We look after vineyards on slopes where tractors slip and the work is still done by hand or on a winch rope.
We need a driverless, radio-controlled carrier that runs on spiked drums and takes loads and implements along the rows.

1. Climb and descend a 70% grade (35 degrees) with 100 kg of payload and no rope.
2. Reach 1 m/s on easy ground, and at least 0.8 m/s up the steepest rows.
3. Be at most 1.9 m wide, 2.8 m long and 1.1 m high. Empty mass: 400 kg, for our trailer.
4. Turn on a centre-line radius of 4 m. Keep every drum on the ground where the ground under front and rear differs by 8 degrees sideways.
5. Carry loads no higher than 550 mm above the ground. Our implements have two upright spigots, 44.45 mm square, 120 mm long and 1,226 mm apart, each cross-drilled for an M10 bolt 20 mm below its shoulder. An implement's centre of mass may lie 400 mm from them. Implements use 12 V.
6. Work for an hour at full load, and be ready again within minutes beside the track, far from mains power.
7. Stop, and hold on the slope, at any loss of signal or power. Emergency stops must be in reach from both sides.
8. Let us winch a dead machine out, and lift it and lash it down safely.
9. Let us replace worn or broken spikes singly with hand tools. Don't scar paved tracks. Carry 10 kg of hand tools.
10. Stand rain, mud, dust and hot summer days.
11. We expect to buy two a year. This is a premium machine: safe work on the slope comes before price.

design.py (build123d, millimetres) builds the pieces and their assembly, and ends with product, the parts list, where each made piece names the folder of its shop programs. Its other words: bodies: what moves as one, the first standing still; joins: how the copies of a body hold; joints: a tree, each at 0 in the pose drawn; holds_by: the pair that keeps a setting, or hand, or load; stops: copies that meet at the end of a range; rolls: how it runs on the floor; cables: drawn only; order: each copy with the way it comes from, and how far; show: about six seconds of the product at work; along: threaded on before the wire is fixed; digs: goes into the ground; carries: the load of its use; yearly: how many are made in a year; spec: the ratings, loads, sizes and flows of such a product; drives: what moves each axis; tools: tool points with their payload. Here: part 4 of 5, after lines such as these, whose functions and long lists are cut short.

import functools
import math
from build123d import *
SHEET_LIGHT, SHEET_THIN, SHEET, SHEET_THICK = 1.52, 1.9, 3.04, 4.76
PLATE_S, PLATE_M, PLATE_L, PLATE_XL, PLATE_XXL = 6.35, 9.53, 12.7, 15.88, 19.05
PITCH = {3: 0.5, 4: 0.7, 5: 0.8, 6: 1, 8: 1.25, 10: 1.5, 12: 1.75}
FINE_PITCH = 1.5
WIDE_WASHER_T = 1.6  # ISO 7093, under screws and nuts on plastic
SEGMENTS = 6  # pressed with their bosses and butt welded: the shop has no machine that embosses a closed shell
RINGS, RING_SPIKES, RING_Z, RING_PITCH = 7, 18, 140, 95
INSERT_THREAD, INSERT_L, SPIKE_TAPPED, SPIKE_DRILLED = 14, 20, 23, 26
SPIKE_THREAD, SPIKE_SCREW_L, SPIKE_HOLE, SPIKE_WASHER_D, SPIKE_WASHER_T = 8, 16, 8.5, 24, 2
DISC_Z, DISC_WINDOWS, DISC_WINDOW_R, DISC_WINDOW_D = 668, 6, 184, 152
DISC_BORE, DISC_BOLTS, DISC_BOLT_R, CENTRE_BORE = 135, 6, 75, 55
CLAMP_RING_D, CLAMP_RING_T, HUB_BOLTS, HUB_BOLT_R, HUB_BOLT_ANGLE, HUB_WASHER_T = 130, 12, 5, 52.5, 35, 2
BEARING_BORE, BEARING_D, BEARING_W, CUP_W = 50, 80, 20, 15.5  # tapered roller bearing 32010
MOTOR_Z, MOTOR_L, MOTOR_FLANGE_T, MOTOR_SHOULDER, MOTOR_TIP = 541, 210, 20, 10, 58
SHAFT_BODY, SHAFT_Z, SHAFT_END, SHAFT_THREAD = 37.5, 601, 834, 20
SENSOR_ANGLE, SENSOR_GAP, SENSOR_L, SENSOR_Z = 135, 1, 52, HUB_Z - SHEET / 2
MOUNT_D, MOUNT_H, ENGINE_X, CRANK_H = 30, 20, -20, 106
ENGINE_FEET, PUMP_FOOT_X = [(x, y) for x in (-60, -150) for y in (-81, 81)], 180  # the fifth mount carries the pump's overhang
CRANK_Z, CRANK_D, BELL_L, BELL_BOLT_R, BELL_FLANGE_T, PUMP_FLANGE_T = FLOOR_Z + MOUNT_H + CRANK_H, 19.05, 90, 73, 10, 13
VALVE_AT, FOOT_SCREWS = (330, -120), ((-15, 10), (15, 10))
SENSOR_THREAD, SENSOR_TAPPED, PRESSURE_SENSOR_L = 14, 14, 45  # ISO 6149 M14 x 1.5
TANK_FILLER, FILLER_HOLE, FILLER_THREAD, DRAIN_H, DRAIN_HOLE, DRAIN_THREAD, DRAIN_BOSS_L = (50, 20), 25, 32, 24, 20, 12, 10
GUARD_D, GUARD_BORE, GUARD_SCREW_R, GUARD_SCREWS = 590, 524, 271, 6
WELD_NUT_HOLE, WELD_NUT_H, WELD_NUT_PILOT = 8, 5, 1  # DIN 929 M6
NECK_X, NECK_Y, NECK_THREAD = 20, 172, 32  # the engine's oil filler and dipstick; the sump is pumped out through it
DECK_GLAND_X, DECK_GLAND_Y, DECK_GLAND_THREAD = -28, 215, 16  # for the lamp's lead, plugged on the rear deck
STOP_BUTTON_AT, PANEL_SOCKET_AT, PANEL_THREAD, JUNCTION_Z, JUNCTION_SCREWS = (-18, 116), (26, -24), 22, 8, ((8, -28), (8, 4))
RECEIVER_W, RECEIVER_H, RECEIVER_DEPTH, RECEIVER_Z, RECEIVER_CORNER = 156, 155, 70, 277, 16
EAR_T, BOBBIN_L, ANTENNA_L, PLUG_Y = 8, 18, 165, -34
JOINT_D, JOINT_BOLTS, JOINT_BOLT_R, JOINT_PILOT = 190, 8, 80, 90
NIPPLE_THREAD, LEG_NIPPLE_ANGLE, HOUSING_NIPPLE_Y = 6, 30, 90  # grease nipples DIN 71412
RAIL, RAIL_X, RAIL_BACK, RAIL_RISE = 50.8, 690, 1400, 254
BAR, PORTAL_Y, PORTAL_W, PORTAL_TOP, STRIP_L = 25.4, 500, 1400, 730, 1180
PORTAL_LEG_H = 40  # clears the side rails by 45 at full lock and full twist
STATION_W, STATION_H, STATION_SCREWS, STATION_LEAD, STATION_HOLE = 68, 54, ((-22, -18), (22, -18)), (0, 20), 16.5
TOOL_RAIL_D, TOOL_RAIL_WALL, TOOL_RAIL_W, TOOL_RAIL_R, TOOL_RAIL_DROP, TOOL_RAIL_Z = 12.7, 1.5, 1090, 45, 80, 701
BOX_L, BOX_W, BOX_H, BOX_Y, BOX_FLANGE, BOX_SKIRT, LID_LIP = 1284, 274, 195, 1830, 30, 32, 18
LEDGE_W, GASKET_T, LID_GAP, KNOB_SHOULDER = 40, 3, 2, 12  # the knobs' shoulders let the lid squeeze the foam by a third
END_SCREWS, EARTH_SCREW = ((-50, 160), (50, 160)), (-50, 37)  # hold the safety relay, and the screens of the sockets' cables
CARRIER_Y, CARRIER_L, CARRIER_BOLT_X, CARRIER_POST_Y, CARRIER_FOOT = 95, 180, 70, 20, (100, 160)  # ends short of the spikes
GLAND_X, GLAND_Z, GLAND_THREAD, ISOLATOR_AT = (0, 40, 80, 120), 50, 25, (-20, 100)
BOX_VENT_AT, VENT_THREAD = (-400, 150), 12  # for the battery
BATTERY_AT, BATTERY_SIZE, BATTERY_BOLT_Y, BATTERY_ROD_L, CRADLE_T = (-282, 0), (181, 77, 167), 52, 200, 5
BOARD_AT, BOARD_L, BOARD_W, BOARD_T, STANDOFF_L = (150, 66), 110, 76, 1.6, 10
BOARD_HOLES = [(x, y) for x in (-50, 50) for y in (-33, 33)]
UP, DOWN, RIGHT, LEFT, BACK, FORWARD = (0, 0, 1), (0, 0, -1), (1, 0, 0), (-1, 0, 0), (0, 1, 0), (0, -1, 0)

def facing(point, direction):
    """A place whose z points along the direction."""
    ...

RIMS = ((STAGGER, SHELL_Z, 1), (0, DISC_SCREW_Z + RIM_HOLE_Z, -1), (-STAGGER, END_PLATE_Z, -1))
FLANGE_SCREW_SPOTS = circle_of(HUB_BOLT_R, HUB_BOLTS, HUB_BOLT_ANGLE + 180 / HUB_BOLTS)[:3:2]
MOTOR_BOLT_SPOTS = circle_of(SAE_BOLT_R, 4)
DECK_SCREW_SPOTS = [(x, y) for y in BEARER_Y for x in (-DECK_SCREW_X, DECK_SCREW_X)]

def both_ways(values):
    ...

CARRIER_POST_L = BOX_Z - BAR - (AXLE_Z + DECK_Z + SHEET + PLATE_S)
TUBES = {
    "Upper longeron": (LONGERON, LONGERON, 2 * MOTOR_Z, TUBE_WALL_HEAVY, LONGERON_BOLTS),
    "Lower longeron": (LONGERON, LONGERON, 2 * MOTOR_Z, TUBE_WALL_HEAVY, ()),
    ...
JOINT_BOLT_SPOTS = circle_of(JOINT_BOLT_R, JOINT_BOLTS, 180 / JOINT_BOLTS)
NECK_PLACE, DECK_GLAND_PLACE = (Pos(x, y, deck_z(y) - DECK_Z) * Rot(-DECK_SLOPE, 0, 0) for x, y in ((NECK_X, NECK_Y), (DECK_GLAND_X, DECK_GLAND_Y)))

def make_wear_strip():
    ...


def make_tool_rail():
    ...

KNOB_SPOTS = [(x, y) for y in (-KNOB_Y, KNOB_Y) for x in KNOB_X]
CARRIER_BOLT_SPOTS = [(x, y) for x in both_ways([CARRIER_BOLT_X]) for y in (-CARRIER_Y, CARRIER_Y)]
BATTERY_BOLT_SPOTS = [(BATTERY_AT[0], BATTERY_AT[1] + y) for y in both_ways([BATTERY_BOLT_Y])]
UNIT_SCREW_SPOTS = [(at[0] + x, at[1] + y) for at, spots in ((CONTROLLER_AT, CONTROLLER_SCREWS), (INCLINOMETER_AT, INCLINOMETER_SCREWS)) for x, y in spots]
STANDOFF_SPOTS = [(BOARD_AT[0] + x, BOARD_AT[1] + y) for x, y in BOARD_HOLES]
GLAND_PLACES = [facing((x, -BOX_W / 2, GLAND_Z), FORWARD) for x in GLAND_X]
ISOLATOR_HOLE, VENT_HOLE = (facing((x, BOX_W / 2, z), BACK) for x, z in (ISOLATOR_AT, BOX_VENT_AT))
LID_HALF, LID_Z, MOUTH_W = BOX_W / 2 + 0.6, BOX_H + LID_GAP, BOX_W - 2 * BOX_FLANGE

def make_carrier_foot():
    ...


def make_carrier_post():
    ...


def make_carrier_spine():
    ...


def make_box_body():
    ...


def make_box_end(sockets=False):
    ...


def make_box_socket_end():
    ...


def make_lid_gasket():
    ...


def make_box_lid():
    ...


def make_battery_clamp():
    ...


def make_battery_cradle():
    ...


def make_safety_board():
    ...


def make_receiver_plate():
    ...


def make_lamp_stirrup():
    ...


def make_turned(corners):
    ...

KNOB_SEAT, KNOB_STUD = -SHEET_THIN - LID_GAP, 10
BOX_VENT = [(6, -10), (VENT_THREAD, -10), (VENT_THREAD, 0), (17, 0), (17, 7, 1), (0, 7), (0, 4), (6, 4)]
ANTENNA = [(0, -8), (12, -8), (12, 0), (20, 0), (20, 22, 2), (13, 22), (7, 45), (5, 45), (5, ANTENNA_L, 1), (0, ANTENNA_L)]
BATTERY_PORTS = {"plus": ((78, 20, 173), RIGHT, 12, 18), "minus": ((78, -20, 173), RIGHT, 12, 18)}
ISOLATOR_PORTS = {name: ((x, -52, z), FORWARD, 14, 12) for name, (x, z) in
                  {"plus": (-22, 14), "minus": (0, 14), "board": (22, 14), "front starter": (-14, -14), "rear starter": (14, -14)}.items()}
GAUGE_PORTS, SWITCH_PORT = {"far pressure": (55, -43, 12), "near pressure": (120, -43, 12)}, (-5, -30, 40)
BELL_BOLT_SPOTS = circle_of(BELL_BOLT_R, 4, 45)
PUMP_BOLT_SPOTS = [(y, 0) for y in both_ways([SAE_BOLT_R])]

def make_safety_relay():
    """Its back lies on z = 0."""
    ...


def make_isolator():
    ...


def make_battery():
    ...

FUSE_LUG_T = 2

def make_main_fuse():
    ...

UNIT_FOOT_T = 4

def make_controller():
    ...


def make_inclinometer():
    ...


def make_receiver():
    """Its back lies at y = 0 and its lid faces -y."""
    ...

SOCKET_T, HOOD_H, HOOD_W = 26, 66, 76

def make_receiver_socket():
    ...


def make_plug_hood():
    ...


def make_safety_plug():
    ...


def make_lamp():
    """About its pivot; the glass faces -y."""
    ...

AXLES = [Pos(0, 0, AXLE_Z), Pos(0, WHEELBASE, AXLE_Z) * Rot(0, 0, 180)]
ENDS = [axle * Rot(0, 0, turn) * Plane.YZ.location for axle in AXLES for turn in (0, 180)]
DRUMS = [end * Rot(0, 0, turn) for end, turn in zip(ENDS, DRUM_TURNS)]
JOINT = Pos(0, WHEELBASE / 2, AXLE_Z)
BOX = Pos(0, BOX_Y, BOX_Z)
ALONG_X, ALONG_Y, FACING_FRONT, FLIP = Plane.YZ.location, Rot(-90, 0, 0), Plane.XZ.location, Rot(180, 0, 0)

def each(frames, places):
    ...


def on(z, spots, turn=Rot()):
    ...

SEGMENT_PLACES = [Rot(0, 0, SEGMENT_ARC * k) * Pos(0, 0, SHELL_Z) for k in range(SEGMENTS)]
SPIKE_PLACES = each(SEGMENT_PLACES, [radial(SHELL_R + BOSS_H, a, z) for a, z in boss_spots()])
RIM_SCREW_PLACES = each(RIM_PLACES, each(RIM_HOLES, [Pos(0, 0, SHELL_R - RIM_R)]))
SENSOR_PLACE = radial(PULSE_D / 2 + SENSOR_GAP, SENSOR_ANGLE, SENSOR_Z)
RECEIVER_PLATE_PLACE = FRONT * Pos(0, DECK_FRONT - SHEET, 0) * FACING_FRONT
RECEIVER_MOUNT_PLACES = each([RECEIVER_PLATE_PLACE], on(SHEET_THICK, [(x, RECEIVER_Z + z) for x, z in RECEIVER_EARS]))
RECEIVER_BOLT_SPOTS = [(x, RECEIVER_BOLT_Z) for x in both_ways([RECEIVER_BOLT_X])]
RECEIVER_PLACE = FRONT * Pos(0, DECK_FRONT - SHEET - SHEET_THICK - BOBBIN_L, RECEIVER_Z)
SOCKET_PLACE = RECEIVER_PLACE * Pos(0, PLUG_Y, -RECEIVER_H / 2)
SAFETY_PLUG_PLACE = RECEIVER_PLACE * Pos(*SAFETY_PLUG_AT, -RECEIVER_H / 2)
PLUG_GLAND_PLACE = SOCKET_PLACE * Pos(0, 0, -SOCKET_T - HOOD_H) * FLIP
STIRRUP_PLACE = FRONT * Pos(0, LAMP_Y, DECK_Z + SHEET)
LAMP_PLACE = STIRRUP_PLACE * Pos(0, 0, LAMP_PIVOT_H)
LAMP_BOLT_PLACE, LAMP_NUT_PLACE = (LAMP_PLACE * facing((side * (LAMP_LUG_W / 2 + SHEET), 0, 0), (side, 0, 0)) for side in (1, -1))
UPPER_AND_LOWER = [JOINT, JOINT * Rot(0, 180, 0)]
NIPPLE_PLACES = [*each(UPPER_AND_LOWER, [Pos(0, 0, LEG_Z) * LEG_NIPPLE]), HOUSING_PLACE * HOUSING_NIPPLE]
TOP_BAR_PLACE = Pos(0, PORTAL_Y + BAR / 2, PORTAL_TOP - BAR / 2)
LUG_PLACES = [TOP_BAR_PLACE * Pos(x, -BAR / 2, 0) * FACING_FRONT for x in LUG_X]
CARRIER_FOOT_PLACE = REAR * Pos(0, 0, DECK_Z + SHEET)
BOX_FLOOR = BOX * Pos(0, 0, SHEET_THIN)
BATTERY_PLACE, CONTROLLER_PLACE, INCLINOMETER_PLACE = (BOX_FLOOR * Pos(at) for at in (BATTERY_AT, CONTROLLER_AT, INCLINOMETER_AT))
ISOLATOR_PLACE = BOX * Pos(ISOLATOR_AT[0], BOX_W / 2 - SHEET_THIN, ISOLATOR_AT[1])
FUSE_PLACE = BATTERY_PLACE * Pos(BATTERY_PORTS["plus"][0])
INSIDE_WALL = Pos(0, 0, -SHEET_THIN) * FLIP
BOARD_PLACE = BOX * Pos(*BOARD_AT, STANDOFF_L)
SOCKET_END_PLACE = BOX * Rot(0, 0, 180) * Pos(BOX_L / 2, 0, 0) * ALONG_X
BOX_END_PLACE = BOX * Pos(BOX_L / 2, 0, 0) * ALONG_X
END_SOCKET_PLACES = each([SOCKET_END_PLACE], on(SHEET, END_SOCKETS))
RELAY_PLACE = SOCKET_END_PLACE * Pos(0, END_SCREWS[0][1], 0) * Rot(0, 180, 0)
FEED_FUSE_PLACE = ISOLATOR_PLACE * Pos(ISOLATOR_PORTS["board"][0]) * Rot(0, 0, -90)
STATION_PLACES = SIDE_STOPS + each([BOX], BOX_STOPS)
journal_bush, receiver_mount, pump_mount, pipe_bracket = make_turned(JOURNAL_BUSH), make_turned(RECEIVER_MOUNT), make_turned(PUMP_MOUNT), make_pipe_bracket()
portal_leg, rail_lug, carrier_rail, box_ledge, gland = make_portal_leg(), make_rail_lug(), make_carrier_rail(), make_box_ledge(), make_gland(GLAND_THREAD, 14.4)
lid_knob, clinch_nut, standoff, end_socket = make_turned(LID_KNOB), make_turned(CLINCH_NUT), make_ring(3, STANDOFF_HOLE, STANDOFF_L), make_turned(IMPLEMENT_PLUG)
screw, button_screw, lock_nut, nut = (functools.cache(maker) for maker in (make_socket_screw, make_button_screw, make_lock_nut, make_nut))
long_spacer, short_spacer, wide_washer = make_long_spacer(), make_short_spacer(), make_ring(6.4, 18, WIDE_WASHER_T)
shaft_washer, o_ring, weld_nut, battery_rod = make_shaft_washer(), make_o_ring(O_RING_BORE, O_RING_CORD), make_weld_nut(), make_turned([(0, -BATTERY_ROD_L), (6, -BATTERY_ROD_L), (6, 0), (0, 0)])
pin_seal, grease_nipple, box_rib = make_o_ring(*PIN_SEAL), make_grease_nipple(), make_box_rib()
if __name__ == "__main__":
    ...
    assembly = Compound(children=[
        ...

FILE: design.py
        *[TOP_BAR_PLACE * Pos(x, 0, -(BAR + PORTAL_LEG_H) / 2) * portal_leg for x in both_ways([(PORTAL_W - RAIL) / 2])],  # Portal leg
        TOP_BAR_PLACE * Pos(0, 0, BAR / 2) * make_wear_strip(),  # Wear strip-1
        Pos(0, PORTAL_Y - SHEET - TOOL_RAIL_D / 2, TOOL_RAIL_Z) * make_tool_rail(),  # Tool rail-1
        *[p * short_spacer for p in LUG_PLACES + each([BOX], on(0, CARRIER_BOLT_SPOTS))],  # Short spacer
        *[p * rail_lug for p in LUG_PLACES],  # Rail lug
        *[p * Pos(0, 0, SHEET) * screw(6, 40) for p in LUG_PLACES],  # Lug bolt
        *[p * Pos(0, 0, -BAR) * FLIP * lock_nut(6) for p in LUG_PLACES],  # Lug nut
        RECEIVER_PLATE_PLACE * make_receiver_plate(),  # Receiver plate-1
        *[p * button_screw(6, 16) for p in each([RECEIVER_PLATE_PLACE], on(SHEET_THICK, RECEIVER_BOLT_SPOTS))],  # Plate bolt
        *[p * lock_nut(6) for p in each([RECEIVER_PLATE_PLACE], on(-SHEET, RECEIVER_BOLT_SPOTS, FLIP))],  # Plate nut
        *[p * receiver_mount for p in RECEIVER_MOUNT_PLACES],  # Receiver mount
        *[p * Pos(0, 0, -SHEET_THICK) * FLIP * lock_nut(5) for p in RECEIVER_MOUNT_PLACES],  # Receiver nut
        RECEIVER_PLACE * make_receiver(),  # Receiver-1
        *[p * Pos(0, 0, BOBBIN_L + EAR_T) * screw(5, 14) for p in RECEIVER_MOUNT_PLACES],  # Receiver screw
        RECEIVER_PLACE * Pos(0, PLUG_Y, RECEIVER_H / 2) * make_turned(ANTENNA),  # Antenna-1
        SOCKET_PLACE * make_receiver_socket(),  # Receiver socket-1
        SOCKET_PLACE * Pos(0, 0, -SOCKET_T) * make_plug_hood(),  # Plug hood-1
        PLUG_GLAND_PLACE * gland,  # Plug gland-1
        SAFETY_PLUG_PLACE * make_safety_plug(),  # Safety plug-1
        STIRRUP_PLACE * make_lamp_stirrup(),  # Lamp stirrup-1
        STIRRUP_PLACE * Pos(0, 0, SHEET) * button_screw(8, 20),  # Stirrup bolt-1
        LAMP_PLACE * make_lamp(),  # Work lamp-1
        LAMP_BOLT_PLACE * screw(8, 55),  # Lamp bolt-1
        *[p * lock_nut(8) for p in (STIRRUP_PLACE * Pos(0, 0, -SHEET) * FLIP, LAMP_NUT_PLACE)],  # Lamp nut
        CARRIER_FOOT_PLACE * make_carrier_foot(),  # Carrier foot-1
        *[p * screw(8, 20) for p in each([CARRIER_FOOT_PLACE], on(PLATE_S, DECK_SCREW_SPOTS))],  # Foot bolt
        CARRIER_FOOT_PLACE * Pos(0, CARRIER_POST_Y, PLATE_S + CARRIER_POST_L / 2) * make_carrier_post(),  # Carrier post-1
        BOX * Pos(0, 0, -BAR / 2) * ALONG_Y * make_carrier_spine(),  # Carrier spine-1
        *[BOX * Pos(0, y, -BAR / 2) * ALONG_X * carrier_rail for y in (-CARRIER_Y, CARRIER_Y)],  # Carrier rail
        BOX * make_box_body(),  # Box body-1
        BOX_END_PLACE * make_box_end(),  # Box end-1
        SOCKET_END_PLACE * make_box_socket_end(),  # Box socket end-1
        *[BOX * Pos(x, 0, BOX_H - SHEET_THIN) * box_ledge for x in both_ways([(BOX_L - LEDGE_W) / 2])],  # Box ledge
        *[BOX_FLOOR * Pos(x, 0, 0) * box_rib for x in both_ways([CARRIER_BOLT_X])],  # Box rib
        *[p * screw(6, 50) for p in each([BOX_FLOOR], on(PLATE_M, CARRIER_BOLT_SPOTS))],  # Box bolt
        *[p * lock_nut(6) for p in each([BOX], on(-BAR, CARRIER_BOLT_SPOTS, FLIP))],  # Box nut
        *[p * clinch_nut for p in each([BOX], on(BOX_H - SHEET_THIN, KNOB_SPOTS, FLIP))],  # Clinch nut
        BOX * Pos(0, 0, BOX_H) * make_lid_gasket(),  # Lid gasket-1
        BOX * Pos(0, 0, LID_Z) * make_box_lid(),  # Box lid-1
        *[p * lid_knob for p in each([BOX], on(LID_Z + SHEET_THIN, KNOB_SPOTS))],  # Lid knob
        *[BOX * p * gland for p in GLAND_PLACES],  # Box gland
        *[BOX * p * INSIDE_WALL * nut(GLAND_THREAD, 30, 5) for p in GLAND_PLACES],  # Gland nut
        *[p * end_socket for p in END_SOCKET_PLACES],  # End socket
        *[p * Pos(0, 0, -SHEET) * FLIP * nut(PANEL_THREAD, 27, 5) for p in END_SOCKET_PLACES],  # Socket nut
        ISOLATOR_PLACE * make_isolator(),  # Isolator-1
        BOX * ISOLATOR_HOLE * nut(PANEL_THREAD, 27, 5),  # Isolator nut-1
        BOX * VENT_HOLE * make_turned(BOX_VENT),  # Box vent-1
        BOX * VENT_HOLE * INSIDE_WALL * nut(VENT_THREAD, 15, 5),  # Vent nut-1
        BATTERY_PLACE * make_battery(),  # Battery-1
        FUSE_PLACE * make_main_fuse(),  # Main fuse-1
        FEED_FUSE_PLACE * make_main_fuse(),  # Feed fuse-1
        *[p * facing((FUSE_LUG_T, 0, 0), RIGHT) * screw(5, 10) for p in (FUSE_PLACE, FEED_FUSE_PLACE)],  # Fuse screw
        RELAY_PLACE * make_safety_relay(),  # Safety relay-1
        *[p * button_screw(5, 12) for p in each([SOCKET_END_PLACE], on(SHEET, [*END_SCREWS, EARTH_SCREW]))],  # End screw
        SOCKET_END_PLACE * Pos(EARTH_SCREW) * FLIP * lock_nut(5),  # Earth nut-1
        BATTERY_PLACE * Pos(0, 0, BATTERY_SIZE[2]) * make_battery_clamp(),  # Battery clamp-1
        BATTERY_PLACE * make_battery_cradle(),  # Battery cradle-1
        *[p * battery_rod for p in each([BOX], on(BATTERY_ROD_L - 12, BATTERY_BOLT_SPOTS))],  # Battery rod
        *[p * wide_washer for p in each([BOX_FLOOR], on(CRADLE_T, BATTERY_BOLT_SPOTS))],  # Cradle washer
        *[p * nut(6, 10, 5.2) for p in each([BOX_FLOOR], on(CRADLE_T + WIDE_WASHER_T, BATTERY_BOLT_SPOTS))],  # Cradle nut
        *[p * lock_nut(6) for p in each([BOX], on(0, BATTERY_BOLT_SPOTS, FLIP) + on(SHEET_THIN + BATTERY_SIZE[2] + SHEET_THICK, BATTERY_BOLT_SPOTS))],  # Battery nut
        CONTROLLER_PLACE * make_controller(),  # Controller-1
        INCLINOMETER_PLACE * make_inclinometer(),  # Inclinometer-1
        *[p * screw(5, 14) for p in each([BOX_FLOOR], on(UNIT_FOOT_T, UNIT_SCREW_SPOTS))],  # Unit screw
        *[p * lock_nut(5) for p in each([BOX], on(0, UNIT_SCREW_SPOTS, FLIP))],  # Unit nut
        *[p * standoff for p in each([BOX], on(0, STANDOFF_SPOTS))],  # Stand-off
        BOARD_PLACE * make_safety_board(),  # Safety board-1
        *[p * screw(3, 8) for p in each([BOARD_PLACE], on(BOARD_T, BOARD_HOLES))],  # Board screw
    ])


# ================================================================ Product
AXLE_BODIES = ["front frame", "rear frame"]
DRUM_BODIES = ["front left drum", "front right drum", "rear right drum", "rear left drum"]
ALU, ALU_BAR, STEEL, SHAFT_STEEL, STAINLESS = "aluminium 5052-H32", "aluminium 6061-T6", "structural steel S355", "alloy steel 42CrMo4", "stainless steel 304"
BRIGHT, FRAME_PAINT, BOX_PAINT, ZINC, BLACK = "aluminium", "#45423e paint", "#a9abb0 paint", "zinc steel", "black plastic"


def copies(name, group=0, count=1):
    """The names of a piece's copies in the group of that number, each group having count of them."""
    return [f"{name}-{group * count + k + 1}" for k in range(count)]


def one(name, index=0):
    return f"{name}-{index + 1}"


def point(frame, p=(0, 0, 0)):
    return [round(v, 3) for v in (frame * Pos(p)).position]


def way(frame, v):
    return [round(c, 5) for c in (frame * Pos(v)).position - frame.position]


def made(material, finish, *names):
    return {name: {"folder": name.lower().replace(" ", "_"), "material": material, "finish": finish} for name in names}


def standard(size, *names, finish=ZINC):
    return {name: {"bought": size, "finish": finish} for name in names}


def unit(what, material, finish, grams, *threads):
    return {"bought": what, "material": material, "finish": finish, "grams": grams} | ({"threads": list(threads)} if threads else {})


def thread(male, d, start, end, pitch=None):
    return {"male": male, "d": d, "pitch": pitch or PITCH.get(d, FINE_PITCH), "from": list(start), "to": list(end)}


def male(d, z0, z1, pitch=None):
    return thread(True, d, (0, 0, z0), (0, 0, z1), pitch)


def female(d, z0, z1, spot=(0, 0), pitch=None):
    return thread(False, d, (*spot, z0), (*spot, z1), pitch)


def sensor_port(mouth):
    return thread(False, SENSOR_THREAD, mouth, Vector(mouth) + (0, SENSOR_TAPPED, 0))


MOTOR = "orbital hydraulic motor 315 cm3, SAE A, 175 bar, 6-spline shaft 1 3/8, with spring-applied multi-disc brake 800 Nm"
ENGINE = ("petrol engine 196 cm3 4.8 kW, upright cylinder, fuel injection, oil pump and deep sump for 45 degrees of tilt, "
          "with muffler, 12 V starter, 15 A alternator, throttle actuator, speed signal, and switches for oil pressure, heat and a blocked air filter")
STATION = "emergency stop station IP67, latching 40 mm mushroom, two break contacts 6 A"
RECEIVER = "radio receiver 12 V, CAN, with 16-pole socket and plug, and two safety contacts on an M12 plug"
BEARING = "tapered roller bearing 32010, 50 x 80 x 20"
PIECES = {
    **made(ALU, BRIGHT, "Shell segment"),
    **made(ALU, BRIGHT, "Rim ring", "End plate", "Drive disc", "Deck", "Heat shield", "Air baffle", "Tank end", "Tank port end", "Tank baffle", "Battery clamp"),
    **made(ALU, "black paint", "Receiver plate"),
    **made(ALU_BAR, BRIGHT, "Hub", "Tank tube", "Tank spigot", "Tank filler", "Drain boss"),
    **made(ALU, BOX_PAINT, "Box body", "Box end", "Box socket end", "Box ledge", "Box rib", "Box lid"),
    **made("foam", "black rubber", "Lid gasket"),  # closed-cell EPDM, self-adhesive
    **made("PA6", "#2f76b0 plastic", "Spike"),
    **made("HDPE", BLACK, "Grass guard"),
    **made("PP", BLACK, "Battery cradle"),
    **made(SHAFT_STEEL, ZINC, "Drive flange"),
    **made(SHAFT_STEEL, "blackened steel", "Spindle", "Coupling sleeve"),
    **made(SHAFT_STEEL, ZINC, "Half shaft"),
    **made("case-hardening steel 16MnCr5", "blackened steel", "Hinge pin"),
    **made("mild steel S235", ZINC, "Pulse ring", "Sensor bracket", "Shaft washer", "Thrust cap", "Pin cover", "Long spacer", "Short spacer"),
    **made("mild steel S235", "#c9b25a zinc steel", "Lamp stirrup"),
    **made(STAINLESS, "stainless steel", "Tool rail", "Rail lug", "Tail pipe", "Pipe bracket"),
    **made(STEEL, FRAME_PAINT, *TUBES, "Cheek", "Backbone flange", "Motor plate", "Belly guard", "Switch panel", "Deck bearer", "Engine tray", "Tank tray", "Lock lug",
           "Yoke plate", "Yoke leg", "Steering stop", "Joint head", "Stop fork", "Roll housing", "Stop finger", "Side rail", "Upright", "Wear strip", "Carrier foot",
           "Core web", "Pump tray", "Tray hanger", "Pump pad", "Lashing eye", "Stop bracket"),
    **made(STEEL, ZINC, "Lock link"),
    **made(STAINLESS, "stainless steel", "Exhaust screen"),
    **made(ALU_BAR, BRIGHT, "Disc collar"),
    **made(ALU_BAR, "#2f76b0 paint", "Clamp ring"),
    "Safety board": {"folder": "safety_board", "material": "FR4", "finish": "green plastic"},
    **standard("ISO7380 M5x12", "End screw", finish="stainless steel"),
    **standard("ISO7380 M6x12", "Rim screw", finish="stainless steel"),
    **standard("ISO7380 M6x16", "Plate bolt"),
    **standard("ISO7380 M6x25", "Guard screw"),
    **standard("ISO7380 M8x16", "Deck screw"),
    **standard("ISO7380 M8x20", "Stirrup bolt"),
    **standard("ISO4762 M3x8", "Board screw"),
    **standard("ISO4762 M5x10", "Fuse screw"),
    **standard("ISO4762 M5x12", "Ring screw", "Station screw"),
    **standard("ISO4762 M5x14", "Receiver screw", "Unit screw"),
    **standard("ISO4762 M5x16", "Angle sensor screw"),
    **standard("ISO4762 M6x12", "Junction screw", "Valve screw", "Bracket screw"),
    **standard("ISO4762 M6x16", "Tank screw", "Disc bolt"),
    **standard("ISO4762 M6x40", "Lug bolt", "Longeron bolt"),
    **standard("ISO4762 M6x50", "Box bolt"),
    **standard("ISO4762 M8x12", "Mount screw"),
    **standard("ISO4762 M8x16", "Pad screw"),
    **standard("ISO4762 M8x20", "Foot bolt"),
    **standard("ISO4762 M8x25", "Bell screw"),
    **standard("ISO4762 M8x35", "Pin screw"),
    **standard("ISO4762 M8x55", "Lamp bolt"),
    **standard("ISO4762 M10x30", "Pump screw", "Cap screw"),
    **standard("ISO4762 M10x65", "Implement bolt"),
    **standard("ISO4762 M12x25", "Joint bolt"),
    **standard("ISO4762 M12x40", "Motor bolt"),
    **standard("ISO4017 M10x45", "Hub bolt"),
    **standard("ISO10642 M6x20", "Flange screw"),
    **standard("ISO7089 M10", "Hub washer"),
    **standard("ROD M6x200", "Battery rod"),
    **standard("ISO4032 M6", "Cradle nut"),
    **standard("ISO7040 M5", "Unit nut", "Receiver nut", "Earth nut"),
    **standard("ISO7040 M6", "Tank nut", "Lug nut", "Plate nut", "Box nut", "Battery nut"),
    **standard("ISO7040 M8", "Mount nut", "Lamp nut"),
    **standard("ISO7040 M10", "Implement nut"),
    **standard("ISO4035 M12x1", "Sensor nut"),
    **standard("ORING 81x2.5", "Flange O-ring", finish="black rubber"),
    **standard("ORING 50x4.5", "Pin seal", finish="black rubber"),
    **standard("ORING 70x4", "Journal seal", finish="black rubber"),
    **standard("STANDOFF M3x10", "Stand-off"),
    **standard("MAGNET 10x3", "Sensor magnet", finish="nickel"),
    "Spike screw": unit("hexagon screw ISO 10644 M8x16 with captive wide washer and locking patch, zinc flake", "steel", ZINC, 17, male(SPIKE_THREAD, 0, SPIKE_WASHER_T - SPIKE_SCREW_L)),
    "Spike insert": unit("key-locking steel insert M8 in M14x1.5, 20 long, zinc flake", "steel", ZINC, 15, male(INSERT_THREAD, 0, INSERT_L), female(SPIKE_THREAD, 0, INSERT_L)),
    "Collar bush": unit("dry plain bush 125x130x20, fabric laminate", "phenolic laminate", "#5a3a22 plastic", 28),
    "Lock pin": unit("ball lock pin 12 x 40", "stainless steel", "stainless steel", 75),
    **{name: unit("wide washer ISO 7093 6.4x18x1.6", "steel", ZINC, 3) for name in ("Guard washer", "Cradle washer")},
    "Weld nut": unit("hexagon weld nut DIN 929 M6", "steel", "steel", 3, female(6, -WELD_NUT_PILOT, WELD_NUT_H)),
    **{name: unit("blind self-clinching nut M6, closed end", "steel", ZINC, 4, female(6, -1.4, 10)) for name in ("Clinch nut", "Shield nut")},
    "Shaft nut": unit("thin all-metal self-locking nut M20x1.5", "steel", ZINC, 36, female(SHAFT_THREAD, 0, 10)),
    "Bearing cone": unit(BEARING, "steel", "steel", 230),
    "Bearing cup": unit(BEARING, "steel", "steel", 140),
    "Bearing nut": unit("bearing nut DIN 981 KM10 M50x1.5", "steel", "steel", 140, female(BEARING_BORE, 0, 11)),
    "Tab washer": unit("tab washer DIN 5406 MB10", "steel", "steel", 16),
    "Hub seal": unit("radial shaft seal DIN 3760 AS 62x85x10 NBR", "rubber NBR", "black rubber", 35),
    "Pin bush": unit("flanged bronze bush CuSn8 35x41x22 with grease hole and groove", "phosphor bronze", "bronze", 85),
    "Journal bush": unit("flanged bronze bush CuSn8 60x66x38 with grease pockets", "phosphor bronze", "bronze", 210),
    "Grease nipple": unit("grease nipple DIN 71412 A M6x1", "steel", ZINC, 3, male(NIPPLE_THREAD, 0, -5.5)),
    "Grommet": unit("cable grommet 42 in 50", "rubber EPDM", "black rubber", 8),
    "Loom grommet": unit("cable grommet 42 in 50, for a 3 mm wall", "rubber EPDM", "black rubber", 7),
    "Shield plug": unit("blanking grommet 40", "silicone", "black rubber", 10),
    "Engine mount": unit("rubber bobbin mount 30x20 with two M8 studs", "rubber NR", "black rubber", 45, male(8, 0, -14), male(8, MOUNT_H, MOUNT_H + 12)),
    "Pump mount": unit("rubber bobbin mount 30x20, M8 stud and M8 socket", "rubber NR", "black rubber", 42, female(8, 0, 10), male(8, MOUNT_H, MOUNT_H + 12)),
    "Receiver mount": unit("rubber bobbin mount 15x18, M5 stud and M5 socket", "rubber NR", "black rubber", 9, male(5, 0, -12), female(5, BOBBIN_L, BOBBIN_L - 8)),
    "Drum motor": unit(MOTOR, "cast iron", "dark grey paint", 11500, *[female(12, 0, -MOTOR_FLANGE_T, spot) for spot in MOTOR_BOLT_SPOTS]),
    "Motor shaft": unit(MOTOR, "steel", "steel", 700),
    "Engine": unit(ENGINE, "aluminium", "#8d9094 paint", 17000, *[female(8, -CRANK_H, 16 - CRANK_H, spot) for spot in ENGINE_FEET],
                   *[thread(False, 8, (0, y, z), (-20, y, z)) for y, z in BELL_BOLT_SPOTS]),
    "Muffler": unit(ENGINE, "steel", "blackened steel", 1100),
    "Spark arrester": unit("weld-on spark arrester for 25.4 pipe, with screw-in screen and slanted spout", "stainless steel", "stainless steel", 190),
    "Bell housing": unit("pump bell housing, engine to SAE A", "aluminium", BRIGHT, 950, *[female(10, BELL_L, BELL_L - 20, spot) for spot in PUMP_BOLT_SPOTS]),
    "Jaw coupling": unit("jaw coupling 56 across, 35 N m, keyed bores 19.05", "aluminium", BRIGHT, 330),
    "Tandem pump": unit("tandem variable axial piston pump 2 x 7 cm3, closed circuit, 12 V proportional control, charge pump 1.9 cm3, relief valves 150 bar, gauge ports and piloted towing bypass", "aluminium", "black paint", 9500,
                        female(8, -CRANK_H, 16 - CRANK_H, (PUMP_FOOT_X, 0)), *[sensor_port(mouth) for mouth in GAUGE_PORTS.values()]),
    "Pressure sensor": unit("pressure sensor 250 bar, M14x1.5, 12 V, 4 to 20 mA", "stainless steel", "stainless steel", 60, male(SENSOR_THREAD, 0, -11)),
    "Brake switch": unit("pressure switch M14x1.5, closed under 2 bar, 12 V 2 A", "steel", ZINC, 60, male(SENSOR_THREAD, 0, -11)),
    "Oil filter": unit("suction filter 10 micron with spin-on cartridge", "aluminium", "white paint", 800, *[female(6, 0, 14, spot) for spot in FOOT_SCREWS]),
    "Brake valve": unit("brake release valve 3/2 in its block, solenoid 12 V 18 W, vents without current, with a shuttle ahead of its inlet for the release pump", "aluminium", BRIGHT, 1000,
                        *[female(6, 0, 14, spot) for spot in FOOT_SCREWS], sensor_port(SWITCH_PORT)),
    "Release pump": unit("electric brake release pump 12 V 24 W, 30 bar, with reservoir and a dump valve that opens without current", "aluminium", BRIGHT, 1050),
    "Oil cooler": unit("oil cooler with fan 12 V 24 W", "aluminium", "black paint", 1900, *[female(6, 0, 14, spot) for spot in FOOT_SCREWS]),
    "Fuel tank": unit("fuel tank 3.3 l with steel-bushed lugs, vented roll-over cap, level sender and 12 V 18 W pump that shuts the outlet at rest", "HDPE", "white plastic", 950),
    "Filler neck": unit("oil filler neck M32x1.5 with sealed cap and flexible dipstick", "PA6", BLACK, 60, male(NECK_THREAD, 0, -14)),
    "Neck nut": unit("lock nut M32x1.5", "brass", "nickel", 20, female(NECK_THREAD, 0, 6)),

    "Breather cap": unit("filler breather cap M32x1.5 with dipstick", "PA6", BLACK, 30, female(FILLER_THREAD, -12, 0)),
    "Drain plug": unit("magnetic drain plug M12 with sealing ring", "steel", ZINC, 20, male(DRAIN_THREAD, 0, -10)),
    "Stop button": unit("emergency stop button 22 mm IP67, two break contacts 6 A", "PA6", "red plastic", 45, male(PANEL_THREAD, 0, -14)),
    "Stop station": unit(STATION, "PC", "#f2c200 plastic", 150, *[female(5, 0, 12, spot) for spot in STATION_SCREWS]),
    "Stop mushroom": unit(STATION, "PA6", "red plastic", 30),
    "Reset button": unit("push button 22 mm IP67, one make contact 6 A", "PA6", "blue plastic", 35, male(PANEL_THREAD, 0, -14)),
    "Safety relay": unit("safety relay 12 V 3 W, two two-channel inputs with cross-fault detection, each with its own monitored restart, three doubled force-guided contacts 8 A, PL e", "PA6", "#f2c200 plastic", 260,
                         *[female(5, 0, 12, (x, 0)) for x, _ in END_SCREWS]),
    "Isolator": unit("battery isolator switch, two poles, 12 V 150 A", "PA6", "red plastic", 260, thread(True, PANEL_THREAD, (0, 0, 0), (0, 14, 0)),
                     thread(False, 5, ISOLATOR_PORTS["board"][0], Vector(ISOLATOR_PORTS["board"][0]) + (0, 10, 0))),
    "End socket": unit("sealed panel socket 22 mm, 7 poles, with cap", "PA6", BLACK, 25, male(PANEL_THREAD, 0, -14)),
    **{name: unit("lock nut M22x1.5", "brass", "nickel", 9, female(PANEL_THREAD, 0, 5)) for name in ("Button nut", "Socket nut", "Isolator nut")},
    **{name: unit("cable gland M25x1.5, brass", "brass", finish, 55, male(GLAND_THREAD, 0, -10)) for name, finish in (("Box gland", "nickel"), ("Plug gland", "brass"))},
    "Deck gland": unit("cable gland M16x1.5", "PA6", BLACK, 8, male(DECK_GLAND_THREAD, 0, -10)),
    "Deck plug": unit("blanking plug M16x1.5", "PA6", BLACK, 3, male(DECK_GLAND_THREAD, 0, -10)),
    "Deck nut": unit("lock nut M16x1.5", "PA6", BLACK, 1, female(DECK_GLAND_THREAD, 0, 4)),
    "Gland nut": unit("lock nut M25x1.5", "brass", "nickel", 11, female(GLAND_THREAD, 0, 5)),
    "Junction box": unit("sealed distribution box IP67 with twenty keyed sockets, 12 V 16 A", "PBT-GF30", BLACK, 420, *[thread(False, 6, (x, 0, z), (x, 12, z)) for x, z in JUNCTION_SCREWS]),
    "Pulse sensor": unit("two-channel Hall speed sensor M12x1, 12 V", "stainless steel", "stainless steel", 35, male(12, 0, SENSOR_L - 6, 1)),
    "Angle sensor": unit("contactless absolute angle sensor IP67, 12 V", "PBT-GF30", BLACK, 70),
    "Receiver": unit(RECEIVER, "PA6-GF30", "#f0561e plastic", 1000, female(12, RECEIVER_H / 2, RECEIVER_H / 2 - 9, (0, PLUG_Y), 1)),
    "Receiver socket": unit(RECEIVER, "aluminium", "#77797b paint", 150),
    "Plug hood": unit(RECEIVER, "aluminium", "#77797b paint", 220, female(GLAND_THREAD, -HOOD_H, 12 - HOOD_H)),
    "Safety plug": unit(RECEIVER, "PA6", "#5f7480 plastic", 20),
    "Antenna": unit("whip antenna 433 MHz", "TPE", BLACK, 30, male(12, 0, -8, 1)),
    "Work lamp": unit("LED work lamp 12 V 12 W", "PA6-GF30", "#3a3938 plastic", 420),
    "Battery": unit("AGM starter battery 12 V 18 Ah", "ABS", BLACK, 5700, thread(False, 5, BATTERY_PORTS["plus"][0], Vector(BATTERY_PORTS["plus"][0]) - (10, 0, 0))),
    "Main fuse": unit("battery terminal fuse 60 A in its insulated holder", "PA6", "red plastic", 60),
    "Feed fuse": unit("terminal fuse 25 A in its insulated holder", "PA6", "red plastic", 60),
    "Box vent": unit("membrane vent M12x1.5 IP67", "PA6", BLACK, 3, male(VENT_THREAD, 0, -10, FINE_PITCH)),
    "Vent nut": unit("lock nut M12x1.5", "PA6", BLACK, 1, female(VENT_THREAD, 0, 5, pitch=FINE_PITCH)),
    "Controller": unit("sealed mobile controller 12 V, CAN, sixteen current outputs 2.5 A, pulse and analogue inputs and data log", "aluminium", "black paint", 1200),
    "Inclinometer": unit("two-axis inclinometer 12 V, CAN", "aluminium", "black paint", 130),
    "Lid knob": unit("flat knurled knob 30 with shoulder and M6x10 stud", "stainless steel", "stainless steel", 42, male(6, KNOB_SEAT, KNOB_SEAT - KNOB_STUD)),
}

# Pieces that turn with a drum, and how many each drum has
IN_DRUM = {"Hub": 1, "Motor shaft": 1, "Coupling sleeve": 1, "Half shaft": 1, "Bearing cup": 2, "Hub seal": 1, "Pulse ring": 1, "Ring screw": 3,
           "Shell segment": SEGMENTS, "Drive disc": 1, "Disc collar": 1, "Collar bush": 1, "Disc bolt": DISC_BOLTS, "Rim ring": len(RIMS), "Rim screw": len(RIM_SCREW_PLACES),
           **{name: len(SPIKE_PLACES) for name in ("Spike", "Spike insert", "Spike screw")}, "End plate": 1, "Drive flange": 1, "Flange O-ring": 1,
           "Flange screw": len(FLANGE_SCREW_SPOTS), "Clamp ring": 1, "Hub washer": HUB_BOLTS, "Hub bolt": HUB_BOLTS, "Shaft washer": 1, "Shaft nut": 1}


# ---------------------------------------------------------------- Order of assembly
def put(names, frame, *moves):
    """A step: the moves, given in that frame, lead from the place of the copies outward."""
    names = [names] if isinstance(names, str) else list(names)
    if len(moves) > 1:
        return {"put": names, "path": [way(frame, move) for move in moves]}
    return {"put": names, "from": way(frame, Vector(moves[0]).normalized()), "travel": round(Vector(moves[0]).length, 1)}


def start(name):
    return {"put": [name]}


def group(name, *steps):
    return {"group": name, "steps": list(steps)}


LOCK_LUGS = [copies("Lock lug", 0, 2), ["Lock lug-3"]]  # of each axle


def core_steps(i):
    axle, c = AXLES[i], lambda name, count=1: copies(name, i, count)
    return [start(f"@cheek {2 * i + 1}"), put(one(("Front backbone", "Rear backbone")[i]), axle, (-150, 0, 0)),
            put(c("Core web") + c("Belly guard") + c("Switch panel") + c("Deck bearer", 2), axle, (-150, 0, 0)),
            put(f"@cheek {2 * i + 2}", axle, (-150, 0, 0)), put(c("Lower longeron", 2), axle, (700, 0, 0)),
            put(c("Engine tray") + c("Pump tray"), axle, (0, 0, 500)), put(c("Upper longeron", 2), axle, (1200, 0, 0)),
            *[put(one("Motor plate", e), ENDS[e], (0, 0, 100)) for e in (2 * i, 2 * i + 1)],
            put(f"@tail pipe {i + 1}", axle, (0, 160, 0), (0, 0, 250)), put(f"@tank tray {i + 1}", axle, (0, 0, -200)), put(c("Pump pad"), axle, (-500, 0, 0)),
            put(c("Backbone flange"), axle, (0, 100, 0)), put(c("Exhaust screen"), axle, (0, 100, 0), (0, 0, 300)), put(LOCK_LUGS[i], axle, (0, 0, 300))]


def axle_groups(i):
    axle, c = AXLES[i], lambda name, count=1: copies(name, i, count)
    return [group(f"tail pipe {i + 1}", start(one("Pipe bracket", i)), put(c("Tail pipe"), axle, (0, 100, 0)), put(c("Spark arrester"), axle, (0, 0, 60))),
            group(f"tank tray {i + 1}", start(one("Tank tray", i)), put(c("Tray hanger", 4), axle, (0, 0, 60))),
            group(f"engine {i + 1}", {"put": c("Engine") + c("Muffler")}, put(c("Engine mount", 4), axle, (0, 0, -120))),
            group(f"heat shield {i + 1}", start(one("Heat shield", i)), put(c("Air baffle"), axle, (-60, 0, 0)), put(c("Shield plug"), axle, (0, 0, 30)),
                  *[put(copies("Shield nut", 2 * i + k, 2), axle, (0, 30 - 60 * k, 0), (250, 0, 0)) for k in (0, 1)]),
            group(f"pump {i + 1}", start(one("Tandem pump", i)), put(c("Pump mount"), axle, (0, 0, -60))),
            group(f"oil tank {i + 1}", start(one("Tank tube", i)), put(c("Tank baffle"), axle, (150, 0, 0)), put(c("Tank end"), axle, (60, 0, 0)), put(c("Tank port end"), axle, (-60, 0, 0)),
                  put(one("Tank spigot", 2 * i), axle, (-60, 0, 0)), put(one("Tank spigot", 2 * i + 1), axle, (0, 60, 0)), put(c("Tank filler"), axle, (0, 0, 60)),
                  put(c("Drain boss"), axle, (60, 0, 0)), put(c("Drain plug"), axle, (60, 0, 0)), put(c("Breather cap"), axle, (0, 0, 160))),
            group(f"deck {i + 1}", start(one("Deck", i)), put(c("Filler neck"), axle * NECK_PLACE, (0, 0, 90)), put(c("Neck nut"), axle * NECK_PLACE, (0, 0, -160)),
                  put(("Deck gland-1", "Deck plug-1")[i], axle * NECK_PLACE, (0, 0, 90)), put(c("Deck nut"), axle * NECK_PLACE, (0, 0, -160)),
                  *([] if i else [put("Lamp stirrup-1", axle, (0, 0, 60)), put("Stirrup bolt-1", axle, (0, 0, 80)), put("Lamp nut-1", axle, (0, 0, -160)),
                                  put("Receiver plate-1", axle, (0, -60, 0)), put(copies("Plate bolt", 0, 2), axle, (0, -60, 0)), put(copies("Plate nut", 0, 2), axle, (0, 20, 0), (0, 0, -80))]))]


def wheel_end_groups(e):
    drum, c = DRUMS[e], lambda name, count=1: copies(name, e, count)
    return [group(f"cheek {e + 1}", start(one("Cheek", e)), put(c("Weld nut", GUARD_SCREWS), ENDS[e], (0, 0, -30))),
            group(f"hub {e + 1}", start(one("Hub", e)), put([one("Bearing cup", 2 * e), one("Bearing cone", 2 * e)], drum, (0, 0, -80)),
                  put([one("Bearing cup", 2 * e + 1), one("Bearing cone", 2 * e + 1)], drum, (0, 0, 90)), put(c("Hub seal"), drum, (0, 0, -50)),
                  put(c("Pulse ring"), drum, (0, 0, -50)), put(c("Ring screw", 3), drum, (0, 0, -50))),
            group(f"drive flange {e + 1}", start(one("Drive flange", e)), {"put": c("Flange O-ring"), "in_place": "opened"})]  # stretched over the pilot


def wheel_end_steps(e):
    end, c = ENDS[e], lambda name, count=1: copies(name, e, count)
    return [put(c("Drum motor") + c("Motor shaft"), end, (0, 0, -MOTOR_TIP - 2), (0, 450, 0)), put(c("Coupling sleeve"), end, (0, 0, 120)), put(c("Spindle"), end, (0, 0, 150)),
            put(c("Motor bolt", 4), end, (0, 0, 280)), put(c("Sensor bracket"), end, (0, 0, 260)), put(c("Bracket screw", 2), end, (0, 0, 260)),
            put(c("Pulse sensor"), end * SENSOR_PLACE, (0, 0, 250)), put(one("Sensor nut", 2 * e), end * SENSOR_PLACE, (0, 0, -35), (-180, 0, 0)),
            put(one("Sensor nut", 2 * e + 1), end * SENSOR_PLACE, (0, 0, 250)), put(f"@hub {e + 1}", end, (0, 0, 180)), put(c("Tab washer"), end, (0, 0, 80)),
            put(c("Bearing nut"), end, (0, 0, 80)), put(c("Half shaft"), end, (0, 0, 260)), put(f"@drive flange {e + 1}", end, (0, 0, 80)),
            put(c("Flange screw", len(FLANGE_SCREW_SPOTS)), end, (0, 0, 80)), put(c("Shaft washer"), end, (0, 0, 40)), put(c("Shaft nut"), end, (0, 0, 40))]


def axle_steps(i):
    axle, c, ends = AXLES[i], lambda name, count=1: copies(name, i, count), (2 * i, 2 * i + 1)
    onto_tray = (0, 0, 162), (0, 60, 0), (0, 0, 400)
    return [put(c("Grommet"), axle, (0, 60, 0), (0, 0, -250)), put(one("Loom grommet", 2 * i), axle, (0, 0, 300)), put(one("Loom grommet", 2 * i + 1), axle, (0, 0, -250)),
            put(c("Junction box"), axle, (0, 85, 0), (0, 0, 400)), put(c("Junction screw", 2), axle, (0, -150, 0)),
            put(c("Stop button"), axle, (0, -150, 0)), put(c("Button nut"), axle, (0, 110, 0), (0, 0, 300)),
            put(f"@engine {i + 1}", axle, (0, 0, 50), (-92, 0, 0), (0, 0, 500)), put(c("Mount nut", 4), axle, (0, 0, -200)), put(f"@heat shield {i + 1}", axle, (0, 0, 500)),
            *[put(copies(name, 2 * i + k, 2), axle, (0, 200 * k - 100, 0)) for name in ("Long spacer", "Longeron bolt") for k in (0, 1)],
            *[put(copies(name, e, count), ENDS[e], (0, 0, 560)) for e in ends for name, count in (("Grass guard", 1), ("Guard washer", GUARD_SCREWS), ("Guard screw", GUARD_SCREWS))],
            put(c("Jaw coupling"), axle, (200, 0, 0), (0, 0, 400)), put(c("Bell housing"), axle, (200, 0, 0), (0, 0, 400)), put(c("Bell screw", 4), axle, (200, 0, 0), (0, 0, 400)),
            *[step for e in ends for step in wheel_end_steps(e)],
            put(f"@pump {i + 1}", axle, (39, 0, 0), (0, 0, 450)), *[put(name, axle, (35, 0, 0), (0, y, 0), (0, 0, 400)) for name, y in zip(c("Pump screw", 2), (-60, 60))],
            put(c("Pressure sensor", 2), axle, (0, -250, 0)), put(c("Brake valve"), axle, (0, 0, 5), (0, -250, 0)), put(c("Brake switch"), axle, (0, -150, 0)),
            put([f"@oil tank {i + 1}", *c("Fuel tank"), *c("Oil filter"), *c("Oil cooler")], axle, *onto_tray), put(c("Valve screw", 6) + c("Mount screw"), axle, (0, 0, -200)),
            put(c("Tank screw", 8), axle, (0, 0, -200)), put(c("Tank nut", 8), axle, (0, 0, 300), (0, 60, 0), (0, 0, 300)),
            put(c("Release pump"), axle, (-400, 0, 0)), put(c("Pad screw", 2), axle, (-450, 0, 0)),
            put(f"@deck {i + 1}", axle, (0, 0, 200))]


def drum_groups(e):
    drum, c = DRUMS[e], lambda name, count=1: copies(name, e, count)
    spikes, inserts, screws = (c(name, len(SPIKE_PLACES)) for name in ("Spike", "Spike insert", "Spike screw"))
    groups = [group(spike.lower(), start(spike), put(insert, drum * place, (0, 0, -30))) for spike, insert, place in zip(spikes, inserts, SPIKE_PLACES)]
    rows = {}
    for k, place in enumerate(SPIKE_PLACES):
        rows.setdefault(tuple(way(place, UP)), []).append(k)
    inner, middle, outer = c("Rim ring", len(RIMS))
    steps = [start(one("Drive disc", e)), put(middle, drum, (0, 0, -60)),
             *[put(name, drum * place, (100, 0, 0)) for name, place in zip(c("Shell segment", SEGMENTS), SEGMENT_PLACES)], *rim_screw_steps(e, 1),
             put(c("Disc collar"), drum, (0, 0, -640)), put(c("Disc bolt", DISC_BOLTS), drum, (0, 0, 180)), put(c("Collar bush"), drum, (0, 0, -640))]
    for out, members in rows.items():
        steps.append(put(["@" + spikes[k].lower() for k in members], drum, Vector(out) * 120))
        for beyond_disc, exit_z in ((False, -640), (True, 140)):
            if names := [screws[k] for k in members if (SPIKE_PLACES[k].position.Z > DISC_Z) == beyond_disc]:
                steps.append(put(names, drum, Vector(out) * -60, (0, 0, exit_z)))
    steps += [put(inner, drum, (0, 0, -60)), *rim_screw_steps(e, 0), put(f"@end plate {e + 1}", drum, (0, 0, 100)), *rim_screw_steps(e, 2)]
    return [*groups, group(f"end plate {e + 1}", start(one("End plate", e)), put(outer, drum, (0, 0, -60))), group(f"drum {e + 1}", *steps)]


def rim_screw_steps(e, ring):
    places = RIM_SCREW_PLACES[ring * RING_SPIKES:(ring + 1) * RING_SPIKES]
    return [put(name, DRUMS[e] * place, (0, 0, 160)) if ring == 1 else put(name, DRUMS[e] * place, (0, 0, 30), (200, 0, 0))
            for name, place in zip(copies("Rim screw", len(RIMS) * e + ring, RING_SPIKES), places)]


def drum_steps(e):
    drum, c = DRUMS[e], lambda name, count=1: copies(name, e, count)
    return [put(f"@drum {e + 1}", drum, (0, 0, 800)), put(c("Clamp ring"), drum, (0, 0, 60)), put(c("Hub washer", HUB_BOLTS), drum, (0, 0, 40)), put(c("Hub bolt", HUB_BOLTS), drum, (0, 0, 80))]


def joint_bolt_steps(i):
    bolts = list(zip(copies("Joint bolt", i, JOINT_BOLTS), JOINT_BOLT_SPOTS))
    return [put([name for name, (x, _) in bolts if x * side > 0], AXLES[i], (0, -40, 0), (140 * side, 0, 0), (0, 0, 700)) for side in (-1, 1)]


WORLD = Location()
PORTAL_STEPS = [put("Portal post-1", WORLD, (0, 0, 350)), put("Portal low bar-1", WORLD, (0, -40, 0), (0, 0, 200)), put(copies("Portal leg", 0, 2), WORLD, (0, 0, 200)),
                put("Portal top bar-1", WORLD, (0, 0, 100)), put("Wear strip-1", WORLD, (0, 0, 100)),
                put(copies("Stop bracket", 0, 2), WORLD, (0, 0, -600)), put("Lashing eye-6", WORLD, (0, 0, 400))]
SIDE_GROUPS = [group(f"side frame {k + 1}", start(one("Side rail", 2 * k + 1)), put(copies("Upright", k, 2), WORLD, (0, 0, 300)), put(one("Side rail", 2 * k), WORLD, (0, 0, 100))) for k in (0, 1)]
RACK_STEPS = [put("Cross member-1", WORLD, (0, 0, 400)), put("Centre post-1", WORLD, (0, 0, -300)), put("Cross member-2", WORLD, (0, 0, -150)),
              put("@side frame 1", WORLD, (-100, 0, 0)), put("@side frame 2", WORLD, (100, 0, 0)), put(copies("Implement socket", 0, 2) + copies("Lashing eye", 0, 4), WORLD, (0, 0, 300)),
              put("Lashing eye-5", WORLD, (0, 100, 0))]
IMPLEMENT_STEPS = [put(copies("Implement bolt", 0, 2), WORLD, (0, -80, 0), (0, 0, 250)), put(copies("Implement nut", 0, 2), WORLD, (0, 25, 0), (0, 0, 250))]


def station_steps(k, *moves):
    """A stop station, and its screws, which come in by those moves."""
    return [put([one("Stop station", k), one("Stop mushroom", k)], STATION_PLACES[k], (0, 0, 200)), put(copies("Station screw", k, 2), STATION_PLACES[k], *moves)]


JOINT_GROUPS = [
    group("joint head", start("Joint head-1"), put("Stop fork-1", JOINT, (80, 0, 0)), put("Stop fork-2", JOINT, (-80, 0, 0))),
    group("roll housing", start("Roll housing-1"), put("Stop finger-1", JOINT, (80, 0, 0)), put("Stop finger-2", JOINT, (-80, 0, 0)),
          put("Journal bush-1", JOINT, (0, -80, 0)), put("Journal bush-2", JOINT, (0, 80, 0)), put("Journal seal-1", JOINT, (0, -80, 0)), put("Grease nipple-3", JOINT, (0, 0, 80))),
    group("joint", start("Yoke plate-1"), put([*copies("Yoke leg", 0, 2), "Steering stop-1"], JOINT, (0, 120, 0)),
          *[put(one(name, k), frame, (0, 0, -25), (0, 100, 0)) for name in ("Pin bush", "Pin seal") for k, frame in enumerate(UPPER_AND_LOWER)],
          *[put(one("Grease nipple", k), NIPPLE_PLACES[k], (0, 0, 100)) for k in (0, 1)],
          put("@joint head", JOINT, (0, 120, 0)), *[put(one("Hinge pin", k), frame, (0, 0, 120)) for k, frame in enumerate(UPPER_AND_LOWER)],
          put(copies("Pin screw", 0, 2), JOINT, (0, -100, 0)), put("@roll housing", JOINT, (0, 160, 0)), put("Thrust cap-1", JOINT, (0, 60, 0)), put(copies("Cap screw", 0, 3), JOINT, (0, 60, 0)),
          put("Sensor magnet-1", JOINT, (0, 0, 80)), put("Angle sensor-1", JOINT, (0, 0, 80)), put(copies("Angle sensor screw", 0, 2), JOINT, (0, 0, 80)),
          put("Pin cover-1", JOINT, (0, 0, -80)), put(copies("Angle sensor screw", 1, 2), JOINT, (0, 0, -80)))]
BOX_GROUPS = [
    group("carrier", start("Carrier foot-1"), put("Carrier post-1", BOX, (0, 0, 80)), put("Carrier spine-1", BOX, (0, 0, 80)), put("Carrier rail-1", BOX, (0, -80, 0)), put("Carrier rail-2", BOX, (0, 80, 0))),
    group("box", start("Box body-1"), put("Box rib-1", BOX, (-650, 0, 0)), put("Box rib-2", BOX, (650, 0, 0)),
          put("Box end-1", BOX, (60, 0, 0)), put("Box socket end-1", BOX, (-60, 0, 0)), put(copies("Box ledge", 0, 2), BOX, (0, 0, 60)),
          *[put(copies("Clinch nut", k, 4), BOX, (0, 0, -15), (0, 60 * (1 - 2 * k), 0), (0, 0, 80)) for k in (0, 1)], put(copies("Stand-off", 0, 4), BOX, (0, 0, -80)),
          put(copies("Box gland", 0, 4), BOX, (0, -60, 0)), put(copies("Gland nut", 0, 4), BOX, (0, 60, 0), (0, 0, 220)),
          put(copies("End socket", 0, 2), BOX, (-60, 0, 0)), put(copies("Socket nut", 0, 2), BOX, (60, 0, 0), (0, 0, 200)),
          put("Safety relay-1", BOX, (60, 0, 0), (0, 0, 120)), put(copies("End screw", 0, 3), BOX, (-60, 0, 0)), put("Earth nut-1", BOX, (110, 0, 0), (0, 0, 220)),
          *[step for k in (2, 3) for step in station_steps(k, (0, 0, -60), (80 * (2 * k - 5), 0, 0), (0, 150, 0))],
          put("Isolator-1", BOX, (0, -80, 0), (0, 0, 170)), put("Isolator nut-1", BOX, (0, 70, 0)),
          put("Box vent-1", BOX, (0, 70, 0)), put("Vent nut-1", BOX, (0, -70, 0), (0, 0, 150)), put("Reset button-1", BOX, (70, 0, 0)), put("Button nut-3", BOX, (-70, 0, 0), (0, 0, 150)),
          put(["Battery cradle-1", "Controller-1", "Inclinometer-1"], BOX, (0, 0, 250)), *[put(copies(name, 0, 2), BOX, (0, 0, 250)) for name in ("Battery rod", "Cradle washer", "Cradle nut")],
          put(copies("Unit screw", 0, 6), BOX, (0, 0, 250)), put(copies("Battery nut", 0, 2) + copies("Unit nut", 0, 6), BOX, (0, 0, -80)),
          put("Battery-1", BOX, (0, 0, 250)), put("Battery clamp-1", BOX, (0, 0, 100)), put(copies("Battery nut", 1, 2), BOX, (0, 0, 100)),
          put("Safety board-1", BOX, (0, 0, 250)), put(copies("Board screw", 0, 4), BOX, (0, 0, 250)),
          put("Main fuse-1", BOX, (0, 0, 80)), put("Fuse screw-1", BOX, (25, 0, 0), (0, 0, 80)), put("Feed fuse-1", BOX, (0, 0, 120)), put("Fuse screw-2", BOX, (0, -25, 0), (0, 0, 120)),
          put("Lid gasket-1", BOX, (0, 0, 60)))]
BOX_STEPS = [put("@carrier", BOX, (0, 0, 150)), put(copies("Foot bolt", 0, 4), BOX, (0, 0, 150)), put(copies("Short spacer", 1, 4), BOX, (0, 0, 100)), put("@box", BOX, (0, 0, 100)),
             put(copies("Box bolt", 0, 4), BOX, (0, 0, 260)), put(copies("Box nut", 0, 4), BOX, (0, 0, -50)),
             put("Box lid-1", BOX, (0, 0, 80)), put(copies("Lid knob", 0, 8), BOX, (0, 0, 60))]
FRONT_GROUPS = [
    group("tool rail", start("Tool rail-1"), put(copies("Rail lug", 0, 4), WORLD, (0, 60, 0))),
    group("receiver", {"put": ["Receiver-1", "Receiver socket-1", "Plug hood-1", "Safety plug-1"]}, put("Antenna-1", WORLD, (0, 0, 60)), put("Plug gland-1", WORLD, (0, 0, -60)))]
FRONT_STEPS = [*[step for k in (0, 1) for step in station_steps(k, (0, 0, -40), (0, -600, 0))],
               put(copies("Deck screw", 0, 4), WORLD, (0, 0, 120)), put("Work lamp-1", WORLD, (0, 0, 120)), put("Lamp bolt-1", WORLD, (120, 0, 0)), put("Lamp nut-2", WORLD, (-120, 0, 0)),
               put(copies("Receiver mount", 0, 4), WORLD, (0, -80, 0)), put(copies("Receiver nut", 0, 4), WORLD, (0, 20, 0), (0, 0, 200)), put("@receiver", WORLD, (0, -120, 0)), put(copies("Receiver screw", 0, 4), WORLD, (0, -120, 0)),
               put(copies("Short spacer", 0, 4), WORLD, (0, -40, 0), (0, 0, 120)), put("@tool rail", WORLD, (0, -30, 0), (0, 0, 200)), put(copies("Lug bolt", 0, 4), WORLD, (0, -60, 0), (0, 0, 120)), put(copies("Lug nut", 0, 4), WORLD, (0, 40, 0), (0, 0, 120))]
REAR_STEPS = core_steps(1) + RACK_STEPS + axle_steps(1) + IMPLEMENT_STEPS
LOCK_STEPS = [put("Lock link-1", WORLD, (-50, 0, 0), (0, 120, 0), (0, 0, 600)), put(copies("Lock pin", 0, 3), WORLD, (0, 0, 600))]
GROUPS = [*SIDE_GROUPS, *axle_groups(0), *axle_groups(1), *[g for e in range(4) for g in wheel_end_groups(e) + drum_groups(e)], *JOINT_GROUPS, *BOX_GROUPS, *FRONT_GROUPS, group("rear half", *REAR_STEPS)]
ORDER = [*GROUPS, *core_steps(0), *PORTAL_STEPS, *axle_steps(0), put("@joint", WORLD, (0, 100, 0)), *joint_bolt_steps(0),
         put("@rear half", WORLD, (0, 400, 0)), *joint_bolt_steps(1), *BOX_STEPS, *FRONT_STEPS, *LOCK_STEPS, *[step for e in range(4) for step in drum_steps(e)]]


def fitted(steps):
    """The copies that steps put in, with those of their groups."""
    inside = {g["group"]: g["steps"] for g in GROUPS}
    return [copy for step in steps for name in step["put"] for copy in (fitted(inside[name[1:]]) if name[0] == "@" else [name])]


BODIES = {"front frame": ["Cheek-1"], **{body: [copy for name, count in IN_DRUM.items() for copy in copies(name, e, count)] for e, body in enumerate(DRUM_BODIES)},
          "joint head": fitted([{"put": ["@joint head", "Hinge pin-1", "Hinge pin-2", "Pin screw-1", "Pin screw-2", "Sensor magnet-1", "Thrust cap-1", *copies("Cap screw", 0, 3)]}])}
BODIES["rear frame"] = [copy for copy in fitted([*REAR_STEPS, *BOX_STEPS, {"put": ["@roll housing", *copies("Joint bolt", 1, JOINT_BOLTS)]}]) if copy.rpartition("-")[0] not in IN_DRUM]


# ---------------------------------------------------------------- Joins: steel is MIG welded, aluminium and stainless steel TIG welded, stainless to steel with 309L wire
def joined(how, firsts, seconds):
    return [[a, b, how] for a in firsts for b in seconds]


def axle_joins(i):
    c, backbone = lambda name, count=1: copies(name, i, count), [one(("Front backbone", "Rear backbone")[i])]
    longerons = c("Upper longeron", 2) + c("Lower longeron", 2)
    return [*joined("weld", c("Cheek", 2), backbone + longerons + c("Core web") + c("Belly guard") + c("Switch panel") + c("Deck bearer", 2)),
            *joined("weld", c("Pipe bracket"), backbone + [one("Cheek", 2 * i + 1)]),
            *joined("weld", c("Core web"), backbone + longerons[1::2]), *joined("weld", c("Tail pipe"), c("Pipe bracket") + c("Spark arrester")),
            *[join for e in (2 * i, 2 * i + 1) for join in joined("weld", [one("Cheek", e)], copies("Weld nut", e, GUARD_SCREWS))],
            *joined("weld", longerons, c("Motor plate", 2)), *joined("weld", c("Lower longeron", 2), c("Engine tray") + c("Pump tray")),
            *joined("weld", backbone, c("Backbone flange") + c("Exhaust screen") + c("Pump pad") + LOCK_LUGS[i]), *joined("weld", c("Tray hanger", 4), backbone + c("Tank tray")),
            *joined("weld", c("Heat shield"), c("Air baffle")), *joined("press", c("Heat shield"), c("Shield nut", 4)),
            *joined("weld", c("Tank tube"), c("Tank end") + c("Tank port end") + c("Tank baffle") + c("Tank filler") + [one("Tank spigot", 2 * i + 1)]),
            [one("Tank port end", i), one("Tank spigot", 2 * i), "weld"], [one("Tank end", i), one("Drain boss", i), "weld"]]


def drum_joins(e):
    """The middle and outer ring are sprung into their own shell before they are tacked to disc and end plate."""
    segments, (_, middle, outer) = copies("Shell segment", e, SEGMENTS), copies("Rim ring", e, len(RIMS))
    return [*[[a, b, "weld"] for a, b in zip(segments, segments[1:] + segments[:1])], [one("Drive disc", e), middle, "weld"],
            [one("End plate", e), outer, "weld"], [one("Disc collar", e), one("Collar bush", e), "press"], *joined("press", copies("Hub", e), copies("Bearing cup", e, 2) + copies("Hub seal", e))]
